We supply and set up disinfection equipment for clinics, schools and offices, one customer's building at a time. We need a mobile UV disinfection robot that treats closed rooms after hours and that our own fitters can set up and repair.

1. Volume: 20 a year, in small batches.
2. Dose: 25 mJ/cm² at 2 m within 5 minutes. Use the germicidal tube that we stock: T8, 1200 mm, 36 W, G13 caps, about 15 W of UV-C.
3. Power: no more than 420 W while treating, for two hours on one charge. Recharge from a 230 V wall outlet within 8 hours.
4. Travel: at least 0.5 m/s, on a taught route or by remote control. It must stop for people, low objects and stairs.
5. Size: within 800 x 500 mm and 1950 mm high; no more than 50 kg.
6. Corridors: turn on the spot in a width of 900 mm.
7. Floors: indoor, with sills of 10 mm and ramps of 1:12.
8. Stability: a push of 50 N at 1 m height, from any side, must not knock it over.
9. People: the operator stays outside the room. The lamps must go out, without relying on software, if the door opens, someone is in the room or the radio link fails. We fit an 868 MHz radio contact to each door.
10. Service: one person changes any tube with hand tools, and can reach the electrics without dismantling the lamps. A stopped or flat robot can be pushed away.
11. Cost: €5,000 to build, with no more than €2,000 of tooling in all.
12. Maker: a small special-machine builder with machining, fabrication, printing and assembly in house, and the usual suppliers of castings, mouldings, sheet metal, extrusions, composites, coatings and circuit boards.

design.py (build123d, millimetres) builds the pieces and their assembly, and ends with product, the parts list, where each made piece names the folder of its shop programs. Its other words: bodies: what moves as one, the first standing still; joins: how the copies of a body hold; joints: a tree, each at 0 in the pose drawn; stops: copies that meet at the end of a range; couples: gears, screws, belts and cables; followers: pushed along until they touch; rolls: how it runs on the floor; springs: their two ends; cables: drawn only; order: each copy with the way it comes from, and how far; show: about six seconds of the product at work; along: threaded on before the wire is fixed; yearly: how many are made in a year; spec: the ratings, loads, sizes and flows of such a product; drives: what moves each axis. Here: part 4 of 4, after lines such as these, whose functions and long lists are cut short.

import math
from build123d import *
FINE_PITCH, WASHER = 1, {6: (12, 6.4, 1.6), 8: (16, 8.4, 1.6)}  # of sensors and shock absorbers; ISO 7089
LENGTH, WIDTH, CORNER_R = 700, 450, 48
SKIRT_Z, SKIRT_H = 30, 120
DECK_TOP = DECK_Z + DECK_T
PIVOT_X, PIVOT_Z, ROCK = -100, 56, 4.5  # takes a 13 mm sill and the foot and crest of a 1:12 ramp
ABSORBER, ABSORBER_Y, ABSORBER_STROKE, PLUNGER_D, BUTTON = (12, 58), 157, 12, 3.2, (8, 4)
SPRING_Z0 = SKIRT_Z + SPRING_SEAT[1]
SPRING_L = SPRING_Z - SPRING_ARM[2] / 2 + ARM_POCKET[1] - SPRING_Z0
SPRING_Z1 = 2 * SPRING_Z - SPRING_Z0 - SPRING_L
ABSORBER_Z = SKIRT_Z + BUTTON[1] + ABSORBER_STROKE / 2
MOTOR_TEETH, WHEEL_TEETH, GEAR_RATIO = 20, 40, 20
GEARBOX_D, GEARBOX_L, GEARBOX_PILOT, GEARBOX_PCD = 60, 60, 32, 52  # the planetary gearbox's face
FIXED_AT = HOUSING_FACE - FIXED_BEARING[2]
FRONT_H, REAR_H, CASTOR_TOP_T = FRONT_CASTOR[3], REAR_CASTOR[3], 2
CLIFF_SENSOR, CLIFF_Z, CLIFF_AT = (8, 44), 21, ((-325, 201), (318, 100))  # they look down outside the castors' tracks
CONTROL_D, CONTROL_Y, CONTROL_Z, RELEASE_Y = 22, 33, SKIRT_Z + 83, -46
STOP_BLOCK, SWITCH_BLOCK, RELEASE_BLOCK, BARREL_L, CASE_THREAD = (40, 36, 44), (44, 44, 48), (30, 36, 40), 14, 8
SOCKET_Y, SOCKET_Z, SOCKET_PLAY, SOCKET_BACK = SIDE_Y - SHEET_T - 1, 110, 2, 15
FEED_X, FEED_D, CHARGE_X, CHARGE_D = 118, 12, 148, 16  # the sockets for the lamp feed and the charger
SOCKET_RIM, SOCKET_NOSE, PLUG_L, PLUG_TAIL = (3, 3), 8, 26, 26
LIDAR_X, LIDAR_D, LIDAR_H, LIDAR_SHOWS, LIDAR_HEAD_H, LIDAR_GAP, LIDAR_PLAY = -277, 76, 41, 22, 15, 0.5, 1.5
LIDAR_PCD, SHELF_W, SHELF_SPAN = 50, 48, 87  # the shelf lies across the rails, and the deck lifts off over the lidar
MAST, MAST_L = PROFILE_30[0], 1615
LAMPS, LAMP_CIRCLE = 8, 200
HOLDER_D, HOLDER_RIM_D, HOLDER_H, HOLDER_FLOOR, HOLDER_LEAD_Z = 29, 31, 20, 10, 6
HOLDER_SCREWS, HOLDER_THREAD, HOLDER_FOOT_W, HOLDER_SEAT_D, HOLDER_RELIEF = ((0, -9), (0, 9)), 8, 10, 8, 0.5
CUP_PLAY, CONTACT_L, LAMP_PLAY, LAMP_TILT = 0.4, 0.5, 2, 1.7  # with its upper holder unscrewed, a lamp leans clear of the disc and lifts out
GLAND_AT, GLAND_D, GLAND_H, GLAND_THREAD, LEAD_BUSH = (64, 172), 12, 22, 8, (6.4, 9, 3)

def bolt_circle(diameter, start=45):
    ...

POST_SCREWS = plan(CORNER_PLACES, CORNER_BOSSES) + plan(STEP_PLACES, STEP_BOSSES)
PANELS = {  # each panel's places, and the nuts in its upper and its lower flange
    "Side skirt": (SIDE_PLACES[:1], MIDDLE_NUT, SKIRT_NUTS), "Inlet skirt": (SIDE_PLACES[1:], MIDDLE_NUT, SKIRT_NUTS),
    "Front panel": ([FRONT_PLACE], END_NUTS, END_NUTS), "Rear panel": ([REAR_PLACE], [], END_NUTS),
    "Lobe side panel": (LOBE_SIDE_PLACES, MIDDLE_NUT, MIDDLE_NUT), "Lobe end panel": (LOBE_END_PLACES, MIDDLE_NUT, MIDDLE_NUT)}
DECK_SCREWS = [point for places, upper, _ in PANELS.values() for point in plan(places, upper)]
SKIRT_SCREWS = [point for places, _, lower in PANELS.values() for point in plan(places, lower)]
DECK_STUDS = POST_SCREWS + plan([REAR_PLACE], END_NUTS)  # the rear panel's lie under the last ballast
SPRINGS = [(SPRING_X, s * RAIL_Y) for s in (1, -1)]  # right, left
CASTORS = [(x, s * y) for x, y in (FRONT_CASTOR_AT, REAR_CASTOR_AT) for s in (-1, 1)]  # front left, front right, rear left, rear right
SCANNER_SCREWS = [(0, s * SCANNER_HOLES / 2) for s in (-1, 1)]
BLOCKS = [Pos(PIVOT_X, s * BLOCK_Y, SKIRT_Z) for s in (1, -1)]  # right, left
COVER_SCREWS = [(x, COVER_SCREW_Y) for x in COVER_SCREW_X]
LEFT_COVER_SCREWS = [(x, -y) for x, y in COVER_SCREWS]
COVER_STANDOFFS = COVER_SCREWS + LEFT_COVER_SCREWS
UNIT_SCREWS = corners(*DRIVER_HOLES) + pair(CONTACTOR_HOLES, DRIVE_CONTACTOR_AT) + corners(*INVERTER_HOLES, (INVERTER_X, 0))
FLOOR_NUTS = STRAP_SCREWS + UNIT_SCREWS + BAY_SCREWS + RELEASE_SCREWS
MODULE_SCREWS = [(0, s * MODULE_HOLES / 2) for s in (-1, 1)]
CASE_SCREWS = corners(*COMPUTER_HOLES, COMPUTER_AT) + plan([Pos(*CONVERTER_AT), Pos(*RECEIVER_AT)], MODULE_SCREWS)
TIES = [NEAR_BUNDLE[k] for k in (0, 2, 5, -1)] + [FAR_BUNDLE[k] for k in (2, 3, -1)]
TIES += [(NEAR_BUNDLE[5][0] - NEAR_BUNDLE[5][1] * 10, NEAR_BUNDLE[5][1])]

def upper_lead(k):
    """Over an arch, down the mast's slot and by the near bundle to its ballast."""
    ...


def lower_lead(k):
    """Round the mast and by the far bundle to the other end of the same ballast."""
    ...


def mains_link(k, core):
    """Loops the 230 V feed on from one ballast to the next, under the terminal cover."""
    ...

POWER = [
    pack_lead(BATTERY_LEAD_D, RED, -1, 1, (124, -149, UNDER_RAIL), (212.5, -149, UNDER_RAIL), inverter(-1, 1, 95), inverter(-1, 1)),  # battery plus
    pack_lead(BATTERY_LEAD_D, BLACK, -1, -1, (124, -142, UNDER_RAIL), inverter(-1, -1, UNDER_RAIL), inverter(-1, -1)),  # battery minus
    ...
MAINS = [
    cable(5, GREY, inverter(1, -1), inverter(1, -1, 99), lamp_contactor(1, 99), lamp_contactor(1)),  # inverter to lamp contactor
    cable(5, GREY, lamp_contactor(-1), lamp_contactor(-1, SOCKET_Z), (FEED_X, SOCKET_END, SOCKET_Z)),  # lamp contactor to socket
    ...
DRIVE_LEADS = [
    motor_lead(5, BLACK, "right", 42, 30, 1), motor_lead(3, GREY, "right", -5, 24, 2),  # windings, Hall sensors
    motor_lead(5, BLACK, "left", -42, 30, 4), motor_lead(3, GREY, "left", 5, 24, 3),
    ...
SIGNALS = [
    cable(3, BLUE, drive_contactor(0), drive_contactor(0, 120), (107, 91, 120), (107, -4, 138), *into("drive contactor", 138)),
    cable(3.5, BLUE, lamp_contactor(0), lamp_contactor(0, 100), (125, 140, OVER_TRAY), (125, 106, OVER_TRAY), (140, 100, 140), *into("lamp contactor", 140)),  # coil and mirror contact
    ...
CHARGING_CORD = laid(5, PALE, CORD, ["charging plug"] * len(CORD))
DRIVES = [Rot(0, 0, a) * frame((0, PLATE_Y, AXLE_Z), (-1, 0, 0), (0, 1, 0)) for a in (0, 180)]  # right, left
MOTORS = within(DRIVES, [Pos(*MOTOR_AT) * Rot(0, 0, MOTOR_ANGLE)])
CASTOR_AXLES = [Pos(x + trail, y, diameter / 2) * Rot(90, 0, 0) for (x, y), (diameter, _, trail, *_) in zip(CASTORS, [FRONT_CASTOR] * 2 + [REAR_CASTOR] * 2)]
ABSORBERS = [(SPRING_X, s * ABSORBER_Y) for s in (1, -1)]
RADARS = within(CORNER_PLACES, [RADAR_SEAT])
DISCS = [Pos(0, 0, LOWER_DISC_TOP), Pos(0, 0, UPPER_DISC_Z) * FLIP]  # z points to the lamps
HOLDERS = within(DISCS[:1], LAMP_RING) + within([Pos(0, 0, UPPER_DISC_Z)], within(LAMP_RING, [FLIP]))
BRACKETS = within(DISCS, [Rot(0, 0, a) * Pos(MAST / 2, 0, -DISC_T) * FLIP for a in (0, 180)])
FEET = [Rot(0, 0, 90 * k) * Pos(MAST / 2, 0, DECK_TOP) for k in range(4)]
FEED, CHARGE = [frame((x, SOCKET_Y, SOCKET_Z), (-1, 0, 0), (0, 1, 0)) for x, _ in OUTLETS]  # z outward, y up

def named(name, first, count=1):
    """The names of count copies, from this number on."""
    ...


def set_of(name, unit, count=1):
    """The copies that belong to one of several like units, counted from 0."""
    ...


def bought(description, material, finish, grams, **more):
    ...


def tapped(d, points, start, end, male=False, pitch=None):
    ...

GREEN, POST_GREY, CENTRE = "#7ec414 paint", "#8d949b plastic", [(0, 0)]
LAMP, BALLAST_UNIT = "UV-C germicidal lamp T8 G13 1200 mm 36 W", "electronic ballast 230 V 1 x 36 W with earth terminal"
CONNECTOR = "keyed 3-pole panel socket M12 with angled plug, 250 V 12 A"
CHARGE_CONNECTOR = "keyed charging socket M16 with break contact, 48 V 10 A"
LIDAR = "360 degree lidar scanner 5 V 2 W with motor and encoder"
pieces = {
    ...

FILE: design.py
    "Radio stop receiver": bought("radio emergency stop receiver 868 MHz, 24 V 2 W, two stop relays and a relay for the door switch", "aluminium", "yellow paint", 70,
                                  threads=tapped(3, MODULE_SCREWS, 0, CASE_THREAD)),
    "Presence radar": bought("presence radar 24 GHz, 24 V 0.7 W, 6 m, with relay and signal output", "ABS", "black plastic", 18),
    "Cliff sensor": bought("diffuse light sensor M8 with background suppression, 50 mm, 24 V 0.4 W", "stainless steel 304", "stainless steel", 12,
                           threads=tapped(CLIFF_SENSOR[0], CENTRE, 0, CLIFF_SENSOR[1], True, FINE_PITCH)),
    "Obstacle scanner": bought("solid-state line scanner 120 degrees, 25 to 600 mm, 5 V 1 W", "ABS", "black plastic", 12, threads=tapped(3, SCANNER_SCREWS, 0, CASE_THREAD)),
    "Stop button": bought("emergency stop button 22 mm, latching", "PA6", "red plastic", 35, threads=tapped(CONTROL_D, CENTRE, 0, -BARREL_L, True)),
    "Stop contacts": bought("emergency stop contact block, 2 NC, 24 V 6 A", "PA6", "yellow plastic", 45, threads=tapped(CONTROL_D, CENTRE, 0, BARREL_L)),
    "Switch knob": bought("rotary switch handle 22 mm", "PA6", "black plastic", 25, threads=tapped(CONTROL_D, CENTRE, 0, -BARREL_L, True)),
    "Main switch": bought("main switch 48 V 63 A", "PA6", "dark grey plastic", 120, threads=tapped(CONTROL_D, CENTRE, 0, BARREL_L)),
    "Release switch": bought("brake release switch, 2 NO and 2 NC, break before make, 24 V 6 A", "PA6", "dark grey plastic", 45, threads=tapped(CONTROL_D, CENTRE, 0, BARREL_L)),
    "Fan": bought("fan 40 x 40 x 10, 24 V 1.5 W", "PBT-GF30", "black plastic", 15),
    "Antenna": bought("outside stub antenna 868 MHz and 2.4 GHz on a bulkhead connector", "ABS", "black plastic", 8, threads=tapped(6, CENTRE, 0, -10, True)),
    "Charging socket": bought(CHARGE_CONNECTOR, "PA6", "black plastic", 12, threads=tapped(CHARGE_D, CENTRE, 0, -SOCKET_BACK, True)),
    "Charging plug": bought("angled plug of the charging cord, 48 V 10 A", "PVC", "light grey plastic", 25),
    "Deck socket": bought(CONNECTOR, "PA6", "black plastic", 10,
                          threads=tapped(FEED_D, CENTRE, 0, -SOCKET_BACK, True) + tapped(FEED_D, CENTRE, SOCKET_RIM[1], SOCKET_RIM[1] + SOCKET_NOSE, True, FINE_PITCH)),
    "Deck plug": bought(CONNECTOR, "PA6", "black plastic", 14, threads=tapped(FEED_D, CENTRE, 0, SOCKET_NOSE + 1, pitch=FINE_PITCH)),
    "Feed gland": bought("cable gland M12 for 3 to 6.5 mm", "PA6", "light grey plastic", 4, threads=tapped(GLAND_D, CENTRE, 0, -GLAND_THREAD, True)),
    "Lead bush": bought("cable bush for a 6.4 mm hole, UV-C-resistant grade", "PBT-GF30", "light grey plastic", 0.2),
    "Disc bush": bought("cable bush for a 12.5 mm hole, UV-C-resistant grade", "PBT-GF30", "light grey plastic", 0.5),
    "Rail tie": bought("cable tie 3 mm", "PA6", "black plastic", 0.4),

    "Lidar base": bought(LIDAR, "ABS", "#1c2027 plastic", 130, threads=tapped(3, bolt_circle(LIDAR_PCD), 0, 8)),
    "Lidar head": bought(LIDAR, "ABS", "#1c2027 plastic", 60),
    "Lamp tube": bought(LAMP, "glass", "#d6fbff plastic", 150),
    "Lamp cap": bought(LAMP, "aluminium", "aluminium", 6),
    "Lamp holder": bought("push-on lamp holder G13 250 V 2 A with brass inserts, UV-C-resistant grade", "PBT-GF30", "#aab6bc plastic", 12, threads=tapped(3, HOLDER_SCREWS, 0, HOLDER_THREAD)),
    "Ballast": bought(BALLAST_UNIT, "steel", "#e4eaee paint", 240),
    "Ballast terminal": bought(BALLAST_UNIT, "PA6", "#59636b plastic", 5),
    "Cable tie": bought("cable tie 3 mm", "PA6", "black plastic", 0.3),
    "Mast tie": bought("stainless steel cable tie 3 mm", "stainless steel 304", "stainless steel", 3),
}

UP, DOWN = [0, 0, 1], [0, 0, -1]
SIDES, ROCKER_COPIES = ("right", "left"), ("Right rocker-1", "Left rocker-1")
CASTOR_NAMES = ("front left", "front right", "rear left", "rear right")


def put(names, way=UP, travel=60):
    return {"put": names, "from": list(way), "travel": travel}


def first(names):
    return {"put": names}


def group(name, steps, way=UP, travel=120):
    return [{"group": name, "steps": steps}, put(["@" + name], way, travel)]


def toward(place, x=0, y=0, z=0):
    """A direction of a placed piece, in the product's frame."""
    return [round(v, 6) for v in (place * Pos(x, y, z)).position - place.position]


def gearmotor(k):
    return [f"{name}-{k + 1}" for name in ("Gearbox", "Gearbox output", "Motor stator", "Motor rotor", "Motor brake", "Motor encoder")]


def castor_part(part, k):
    """The copy of castor k's top, fork or wheel."""
    return f"{'Front castor' if k < 2 else 'Castor'} {part}-{k % 2 + 1}"


def castor_steps(k):
    return [put([castor_part(part, k) for part in ("top", "fork", "wheel")], DOWN), put(set_of("Castor screw, thread lock", k, 4), DOWN, FRONT_H + 10)]


def mount_steps(k):
    """A rear castor's plate takes the rail's post and the castor on the bench."""
    steps = [first(set_of("Castor plate", k)), put(set_of("Rail post", k)), put(set_of("Rail post screw", k), DOWN), *castor_steps(2 + k)]
    return group(f"{CASTOR_NAMES[2 + k]} castor", steps, UP, 130)


def rocker_steps(k):
    """A rocker is built up on the bench, and lowered onto its dowels."""
    out, inward, key_side = toward(DRIVES[k], z=1), toward(DRIVES[k], z=-1), toward(DRIVES[k], x=1)

    def part(name, count=1):
        return set_of(name, k, count)

    bushes, plates, screws = part("Pivot bush", 2), part("Pivot end plate", 2), part("Pivot screw, thread lock", 2)
    shaft = [first(part("Wheel shaft")), put(part("Fixed bearing outer ring") + part("Fixed bearing inner ring"), out, 90),
             put(part("Floating bearing outer ring") + part("Floating bearing inner ring"), inward, 20), put(part("Shaft clip"), toward(DRIVES[k], x=-1), 20)]
    block = [first(part("Pivot block")), put(bushes[:1], inward, 25), put(bushes[1:], out, 25), put(part("Dowel", 2), DOWN, 15)]
    # With the gearbox slid inward the belt is hung on its pulley, and the wheel's pulley, which has no flanges, is pushed into the loop
    steps = [first([ROCKER_COPIES[k]]), put(part("Pivot pin"), out, 15), put(plates[:1], inward), put(screws[:1], inward),
             put(part("Bearing housing"), out), *group(f"{SIDES[k]} shaft", shaft, out, 60), put(part("Bearing cap"), out, 80), put(part("Housing screw, thread lock", 4), out),
             put(gearmotor(k), inward), put(part("Gearbox washer", 3), out), put(part("Gearbox screw, thread lock", 3)[1:2], out),
             put(part("Motor pulley"), out), put(part("Pulley set screw, thread lock"), toward(MOTORS[k], y=1), 20), put(part("Shaft spacer"), out, 80), put(part("Key"), key_side, 20),
             {"put": part("Belt"), "in_place": "wound"}, put(part("Wheel pulley"), out, 80), put(part("Gearbox screw, thread lock", 3)[::2], out),
             put(part("Wheel hub"), out), put(part("Hub end plate"), out), put(part("Shaft screw, thread lock"), out),
             put(part("Wheel rim") + part("Tyre"), out), put(part("Wheel screw, thread lock", 4), out),
             *group(f"{SIDES[k]} pivot block", block, out, 70), put(plates[1:], out), put(screws[1:], out), *castor_steps(1 - k),
             put(part("Spring arm"), out), put(part("Arm screw, thread lock", 2), inward), put(part("Shock absorber") + part("Absorber plunger"), UP, 70), put(part("Absorber nut"))]
    return [*group(f"{SIDES[k]} rocker", steps, UP, 160), put(part("Block screw, thread lock", 4), DOWN)]


def post_steps(k):
    inward = toward(RADARS[k], z=1)
    return group(f"corner {k + 1}", [first(set_of("Corner post", k)), put(set_of("Presence radar", k), inward, 30), put(set_of("Radar screw", k, 2), inward, 30)], UP, 130)


def strap_steps(k):
    return group(f"padded strap {k + 1}", [first(set_of("Battery strap", k)), put(set_of("Strap pad", k), DOWN, 100)])


PANEL_COPIES = [(f"{name}-{k + 1}", place, len(upper), len(lower)) for name, (places, upper, lower) in PANELS.items() for k, place in enumerate(places)]
PANEL_OF_NUT = [name for name, _, upper, lower in PANEL_COPIES for _ in range(upper + lower)]
PANEL_FITTINGS = {
    "Rear panel-1": [put(["Stop button-1", *named("Switch knob", 1, 2), *named("Antenna", 1, 2)], [1, 0, 0]),
                     put(named("Antenna nut", 1, 2), [-1, 0, 0]), put(["Stop contacts-1", "Main switch-1", "Release switch-1", "Fan-1"], [-1, 0, 0]),
                     put(named("Fan screw", 1, 4), [1, 0, 0]), put(named("Fan nut", 1, 4), [-1, 0, 0], 8)]}

def panel_steps(name, place, upper, lower):
    nuts = named("Panel nut", PANEL_OF_NUT.index(name) + 1, upper + lower)
    steps = [first([name]), *[put(row, way, 10) for row, way in ((nuts[:upper], DOWN), (nuts[upper:], UP)) if row], *PANEL_FITTINGS.get(name, [])]
    return group(f"{name} with nuts", steps, toward(place, y=-1), 90)


def disc_steps(k, travel):
    """A disc slides down the mast and is bolted through it; the lower one takes its holders on the bench."""
    lamps, away = toward(DISCS[k], z=1), toward(DISCS[k], z=-1)
    steps = [first(set_of("Lamp disc", k)), put(set_of("Disc bracket", k, 2), away), put(set_of("Disc washer", k, 2), lamps),
             put(set_of("Disc screw", k, 2), lamps), put(set_of("Disc nut", k, 2), away), put(set_of("Disc bush", k, LAMPS), away, 15)]
    if k == 0:
        steps += [put(named("Lamp holder", 1, LAMPS), lamps), put(named("Holder screw", 1, 2 * LAMPS), away, 20)]
    return [*group(f"disc {k + 1}", steps, UP, travel), put(set_of("Bracket screw", k), toward(BRACKETS[2 * k], x=1)), put(set_of("Bracket nut", k), toward(BRACKETS[2 * k], x=-1), 20)]


def lamp_steps(k):
    """A lamp, with its upper holder pushed on, is stood in the lower one and swung in under the disc."""
    heel = HOLDERS[k] * Pos(HOLDER_SEAT_D / 2, 0, HOLDER_FLOOR)
    steps = [first(set_of("Lamp tube", k) + set_of("Lamp cap", k, 2)), put(set_of("Lamp holder", LAMPS + k), UP, 30)]
    built, stood = group(f"lamp {k + 1}", steps, toward(heel * Rot(0, LAMP_TILT, 0), z=1), 30)
    return [built, stood | {"turn": {"at": list(heel.position), "axis": toward(heel, y=1), "angle": LAMP_TILT}}, put(set_of("Holder screw", LAMPS + k, 2), UP, 20)]


electronics = [first(["Electronics tray-1"]), put(named("Standoff", 1, 4) + named("Tray nut", 1, 4), DOWN, 15), put(["Computer-1", "Converter-1", "Radio stop receiver-1"]),
               put(named("Case screw, thread lock", 1, len(CASE_SCREWS)), DOWN, 20), put(["Controller board-1"]), put(named("Board screw", 1, 4)), put(named("Tray spacer", 1, 4))]
upper_frame = [
    first(named("Cross member", 1, 2)), put(named("Frame slot nut", 1, 4)[::2], [0, -1, 0], 20), put(named("Frame slot nut", 1, 4)[1::2], [0, 1, 0], 20),
    put(["Rail-1"], [0, -1, 0]), put(named("Cross screw", 1, 2), [0, -1, 0]), put(["Rail-2"], [0, 1, 0]), put(named("Cross screw", 3, 2), [0, 1, 0]),
    put(named("Frame slot nut", 5, 2), [-1, 0, 0], 30), put(["Frame slot nut-7"], [1, 0, 0], 200), put(["Frame slot nut-8"], [1, 0, 0], 200),
    *group("mast plate", [first(["Mast plate-1"]), put(named("Mast plate nut", 1, 4), DOWN)]), put(named("Mast plate screw", 1, 4)),
    put(named("Spring seat", 3, 2), DOWN), put(named("Upper seat screw", 1, 2)), *group("electronics", electronics, DOWN, 60), put(named("Tray screw, thread lock", 1, 4))]
sockets = [first(["Socket plate-1"]), put(["Deck socket-1", "Charging socket-1"], [0, 1, 0], 25), put(["Socket nut-1", "Charging socket nut-1"], [0, -1, 0], 25)]
lidar = [first(["Lidar shelf-1"]), put(["Lidar base-1", "Lidar head-1"]), put(named("Lidar screw", 1, 4) + ["Buffer-1"], DOWN)]
cover = [first(["Terminal cover-1"]), put(["Feed gland-1", *named("Lead bush", 1, LAMPS)], UP, 15), put(["Socket nut-2"], DOWN, 25)]
lead_cover = [first(["Lead cover-1"]), put(named("Lead bush", LAMPS + 1, LAMPS), UP, 15)]
mast = [first(["Mast-1"]), put(named("Mast slot nut", 1, 4), DOWN)]
for k, foot in enumerate(FEET):
    mast += [put(set_of("Mast foot", k), toward(foot, x=1)), put(set_of("Foot washer", 4 + k), toward(foot, x=1), 30), put(set_of("Mast screw", k), toward(foot, x=1), 30)]
# The flush studs are pressed in before the deck is coated, not after
deck = [first(["Deck-1"]), put(named("Ballast nut", 1, 2 * LAMPS) + named("Cover standoff", 1, len(COVER_STANDOFFS)) + ["Earth stud-2"], DOWN, 30),
        put(named("Post stud", 1, len(DECK_STUDS)), UP, 15), put(["Earth lug-2"], UP, 15), put(["Earth nut-2"], UP, 15),
        *group("mast", mast), put(["Keeper washer-1"], DOWN, 20), put(["Mast keeper, thread lock-1"], DOWN, 25)]

# Service: the deck plug is pulled from outside, and the rim's screws and the four foot screws come out. No lead then joins deck and base:
# the deck lifts off with the tower clamped to it, and stands on a bench. That opens boards, sensors and lidar; with its shelf and two straps off,
# the battery lifts out by its handle between the rails. The side skirts carry nothing, and open the way to fuses, wheels, belts and springs.
order = [
    first(["Floor plate-1"]), put(named("Floor nut", 1, len(FLOOR_NUTS)) + ["Earth stud-1"], DOWN, 15),
    put(["Earth lug-1", "Obstacle scanner-1", *named("Stop pad", 1, 4), *named("Spring seat", 1, 2)]), put(["Earth nut-1"]),
    put(named("Scanner screw", 1, 2) + named("Lower seat screw, thread lock", 1, 2), DOWN), put(named("Rocker spring", 1, 2)),
    *[step for k in range(4) for step in group(f"cliff sensor {k + 1}", [first(set_of("Cliff sensor", k)), put(set_of("Sensor nut", k), DOWN, 20)], UP, 30)],
    put(named("Sensor nut", 5, 4), DOWN, 15), put(named("Castor pillar", 1, 8)), *mount_steps(0), *mount_steps(1), put(named("Pillar screw", 1, 8), DOWN),
    put(named("Splash wall", 1, 2), UP, 130), put(["Battery tray-1", "Motor driver-1", "Drive contactor-1", "Inverter-1"], UP, 120),
    put(named("Unit screw, thread lock", 1, len(UNIT_SCREWS)), UP, 120),
    *rocker_steps(0), *rocker_steps(1), put(named("Rocker spring", 3, 2)), put(named("Upright", 1, 4), UP, 120), put(named("Upright screw, thread lock", 1, 4), DOWN),
    put(["Lamp contactor-1", "Fuse block-1", "Release battery-1"], UP, 130), put(named("Bay screw, nylon patch", 1, 6), UP, 130),
    *group("upper frame", upper_frame), put(named("Rail screw", 1, 6)), *group("sockets", sockets), put(named("Socket plate screw", 1, 2)),
    {"put": named("Rail tie", 1, 4), "in_place": "tied"},
    put(["Battery-1"], UP, 130), *strap_steps(0), *strap_steps(1), put(named("Strap screw, thread lock", 1, 4), UP, 130),
    *group("lidar", lidar), put(named("Shelf screw", 1, 2)),
    *[step for k in range(4) for step in post_steps(k)], put(named("Step post", 1, 8), UP, 130), put(named("Post screw", 1, len(POST_SCREWS)), DOWN),
    *[step for panel in PANEL_COPIES for step in panel_steps(*panel)], put(named("Skirt screw", 1, len(SKIRT_SCREWS)), DOWN),
    *group("deck", deck), put(named("Deck screw", 1, len(DECK_SCREWS))), put(named("Foot washer", 1, 4)), put(named("Foot screw", 1, 4)),
    *[put(set_of("Ballast", k) + set_of("Ballast terminal", k, 2)) for k in range(LAMPS)], put(named("Ballast screw, thread lock", 1, 2 * LAMPS)),
    *group("terminal cover", cover, UP, 40), put(named("Cover screw", 1, len(COVER_SCREWS))),
    *group("lead cover", lead_cover, UP, 40), put(named("Cover screw", len(COVER_SCREWS) + 1, len(LEFT_COVER_SCREWS))),
    *disc_steps(0, MAST_L), *disc_steps(1, 330), *[step for k in range(LAMPS) for step in lamp_steps(k)],
    {"put": named("Cable tie", 1, len(TIES)) + named("Mast tie", 1, 2), "in_place": "tied"}, put(["Deck plug-1", "Charging plug-1"], [0, 1, 0]),
]

bodies, joints, joins, couples, drives, stops, springs, followers = {"frame": ["Floor plate-1"]}, [], [], [], [], [], [], []
for k, side in enumerate(SIDES):
    n, rocker, wheel, output, rotor = k + 1, f"{side} rocker", f"{side} wheel", f"{side} gearbox output", f"{side} rotor"
    bodies[rocker] = [ROCKER_COPIES[k], castor_part("top", 1 - k), *set_of("Castor screw, thread lock", 1 - k, 4), *set_of("Arm screw, thread lock", k, 2)]
    bodies[rocker] += [f"{name}-{n}" for name in ("Pivot pin", "Bearing housing", "Bearing cap", "Fixed bearing outer ring", "Floating bearing outer ring",
                                                  "Gearbox", "Motor stator", "Motor brake", "Motor encoder", "Belt", "Spring arm", "Shock absorber", "Absorber nut")]
    for name, count in (("Pivot end plate", 2), ("Pivot screw, thread lock", 2), ("Housing screw, thread lock", 4), ("Gearbox washer", 3), ("Gearbox screw, thread lock", 3)):
        bodies[rocker] += set_of(name, k, count)
    joints.append({"name": rocker, "type": "hinge", "on": "frame", "moves": rocker, "at": list((BLOCKS[k] * Pos(0, 0, PIVOT_Z - SKIRT_Z)).position), "axis": [0, -1, 0],
                   "range": [-ROCK, ROCK]})  # on a level floor its two wheels keep it at 0
    stops += [{"joint": rocker, "at": end, "between": [ROCKER_COPIES[k], pad]} for end, pad in zip((ROCK, -ROCK), set_of("Stop pad", k, 2))]
    springs += [{"copy": f"Rocker spring-{n}", "from": ["frame", [*SPRINGS[k], SPRING_Z0]], "to": [rocker, [*SPRINGS[k], SPRING_Z0 + SPRING_L]]},
                {"copy": f"Rocker spring-{n + 2}", "from": [rocker, [*SPRINGS[k], SPRING_Z1]], "to": ["frame", [*SPRINGS[k], SPRING_Z1 + SPRING_L]]}]
    plunger = f"{side} plunger"
    bodies[plunger] = [f"Absorber plunger-{n}"]
    joints.append({"name": plunger, "type": "slide", "on": rocker, "moves": plunger, "at": [*ABSORBERS[k], ABSORBER_Z], "axis": UP,
                   "range": [-ABSORBER_STROKE / 2, ABSORBER_STROKE / 2]})
    followers.append({"joint": plunger, "between": [f"Absorber plunger-{n}", "Floor plate-1"], "toward": -1})
    joins += [[copy, f"Pivot block-{n}", "press"] for copy in set_of("Pivot bush", k, 2) + set_of("Dowel", k, 2)]
    bodies[wheel] = set_of("Wheel screw, thread lock", k, 4) + [f"{name}-{n}" for name in (
        "Wheel shaft", "Fixed bearing inner ring", "Floating bearing inner ring", "Shaft clip", "Shaft spacer", "Key", "Wheel pulley", "Wheel hub",
        "Hub end plate", "Shaft screw, thread lock", "Wheel rim", "Tyre")]
    bodies[output], bodies[rotor] = [f"Gearbox output-{n}", f"Motor pulley-{n}", f"Pulley set screw, thread lock-{n}"], [f"Motor rotor-{n}"]
    for name, place in ((wheel, DRIVES[k] * Pos(0, 0, FIXED_AT)), (output, MOTORS[k]), (rotor, MOTORS[k] * Pos(0, 0, -GEARBOX_L))):
        joints.append({"name": name, "type": "hinge", "on": rocker, "moves": name, "at": list(place.position), "axis": [0, -1, 0]})
    couples += [{"follows": output, "drive": wheel, "between": [f"Motor pulley-{n}", f"Wheel pulley-{n}"], "belt": f"Belt-{n}"},
                {"follows": rotor, "drive": output, "ratio": GEAR_RATIO, "between": [f"Motor rotor-{n}", f"Gearbox output-{n}"], "unit": True}]
    drives.append({"joint": wheel, "by": [f"Motor stator-{n}", f"Motor rotor-{n}"], "rated": 5, "peak": 10, "speed": 450, "brake": True})
    joins += [[f"{bearing} bearing inner ring-{n}", f"Wheel shaft-{n}", "press"] for bearing in ("Fixed", "Floating")]
    joins += [[f"Shaft clip-{n}", f"Wheel shaft-{n}", "snap"]]

for k, (name, (x, y)) in enumerate(zip(CASTOR_NAMES, CASTORS)):
    carrier, swivel, wheel = ("left rocker", "right rocker", "frame", "frame")[k], f"{name} castor swivel", f"{name} castor wheel"
    bodies[swivel], bodies[wheel] = [castor_part("fork", k)], [castor_part("wheel", k)]
    joints += [{"name": swivel, "type": "hinge", "on": carrier, "moves": swivel, "at": [x, y, (FRONT_H, REAR_H)[k // 2] - 8], "axis": UP},
               {"name": wheel, "type": "hinge", "on": swivel, "moves": wheel, "at": list(CASTOR_AXLES[k].position), "axis": [0, -1, 0]}]

bodies["lidar"] = ["Lidar head-1"]
joints.append({"name": "lidar", "type": "hinge", "on": "frame", "moves": "lidar", "at": [LIDAR_X, 0, DECK_TOP], "axis": UP})
drives.append({"joint": "lidar", "by": ["Lidar base-1", "Lidar head-1"], "rated": 0.005, "peak": 0.01, "speed": 3600})  # its own small motor; an estimate

bodies["charging plug"] = ["Charging plug-1"]
joints.append({"name": "charging plug", "type": "slide", "on": "frame", "moves": "charging plug", "at": list(CHARGE.position), "axis": [0, 1, 0], "range": [0, 40], "loose": True})

joins += [[stud, sheet, "press"] for stud, sheet in zip(named("Earth stud", 1, 2), ("Floor plate-1", "Deck-1"))]
joins += [[f"Strap pad-{n}", f"Battery strap-{n}", "glue"] for n in (1, 2)] + [[copy, "Floor plate-1", "glue"] for copy in named("Stop pad", 1, 4)]
joins += [["Buffer-1", "Lidar shelf-1", "glue"], *[[tie, "Mast-1", "tie"] for tie in named("Mast tie", 1, 2)]]
joins += [[f"Lamp cap-{2 * k + 1 + end}", f"Lamp holder-{k + 1 + LAMPS * end}", "press"] for k in range(LAMPS) for end in (0, 1)]  # pushed on by hand; the contacts grip the pins
joins += [[tie, f"Rail-{k % 2 + 1}", "tie"] for k, tie in enumerate(named("Rail tie", 1, 4))]
joins += [[f"Panel nut-{k + 1}", panel, "press"] for k, panel in enumerate(PANEL_OF_NUT)]
for name, count, sheet in (("Floor nut", len(FLOOR_NUTS), "Floor plate-1"), ("Ballast nut", 2 * LAMPS, "Deck-1"), ("Mast plate nut", 4, "Mast plate-1"),
                           ("Tray nut", 4, "Electronics tray-1"), ("Standoff", 4, "Electronics tray-1"), ("Post stud", len(DECK_STUDS), "Deck-1"),
                           ("Cover standoff", len(COVER_STANDOFFS), "Deck-1"), ("Lead bush", LAMPS, "Terminal cover-1")):
    joins += [[copy, sheet, "press"] for copy in named(name, 1, count)]
joins += [[copy, "Lead cover-1", "press"] for copy in named("Lead bush", LAMPS + 1, LAMPS)]
joins += [[copy, f"Lamp disc-{k + 1}", "press"] for k in (0, 1) for copy in set_of("Disc bush", k, LAMPS)]

product = {
    "name": "UV-C disinfection mobile robot",
    "yearly": 20,
    "pieces": pieces, "bodies": bodies, "joins": joins, "joints": joints, "couples": couples, "drives": drives, "stops": stops,
    "springs": springs, "followers": followers, "order": order,
    "rolls": {"along": [-1, 0, 0], "wheels": [[f"{side} wheel", f"Tyre-{k + 1}"] for k, side in enumerate(SIDES)]
              + [[f"{name} castor wheel", castor_part("wheel", k)] for k, name in enumerate(CASTOR_NAMES)]},
    "cables": [*(lead(k) for lead in (upper_lead, lower_lead) for k in range(LAMPS)), *(mains_link(k, core) for k in range(LAMPS - 1) for core in range(3)),
               *POWER, *MAINS, *DRIVE_LEADS, *SIGNALS, CHARGING_CORD],
    "show": [{"move": {"charging plug": 40, "lidar": 360}, "seconds": 0.6},
             {"move": {"roll": 450, "lidar": 1440}, "seconds": 1.4},
             {"light": True, "move": {"lidar": 2520}, "seconds": 1.6},
             {"light": False, "move": {"roll": 900, "lidar": 3600}, "seconds": 1.4},
             {"light": True, "move": {"lidar": 4320}, "seconds": 1.2}],
    "spec": {"size": [LENGTH, WIDTH, DECK_TOP + MAST_L], "grams": 45000,
             "volts": 25.9, "watts": 420, "run_hours": 2},
}
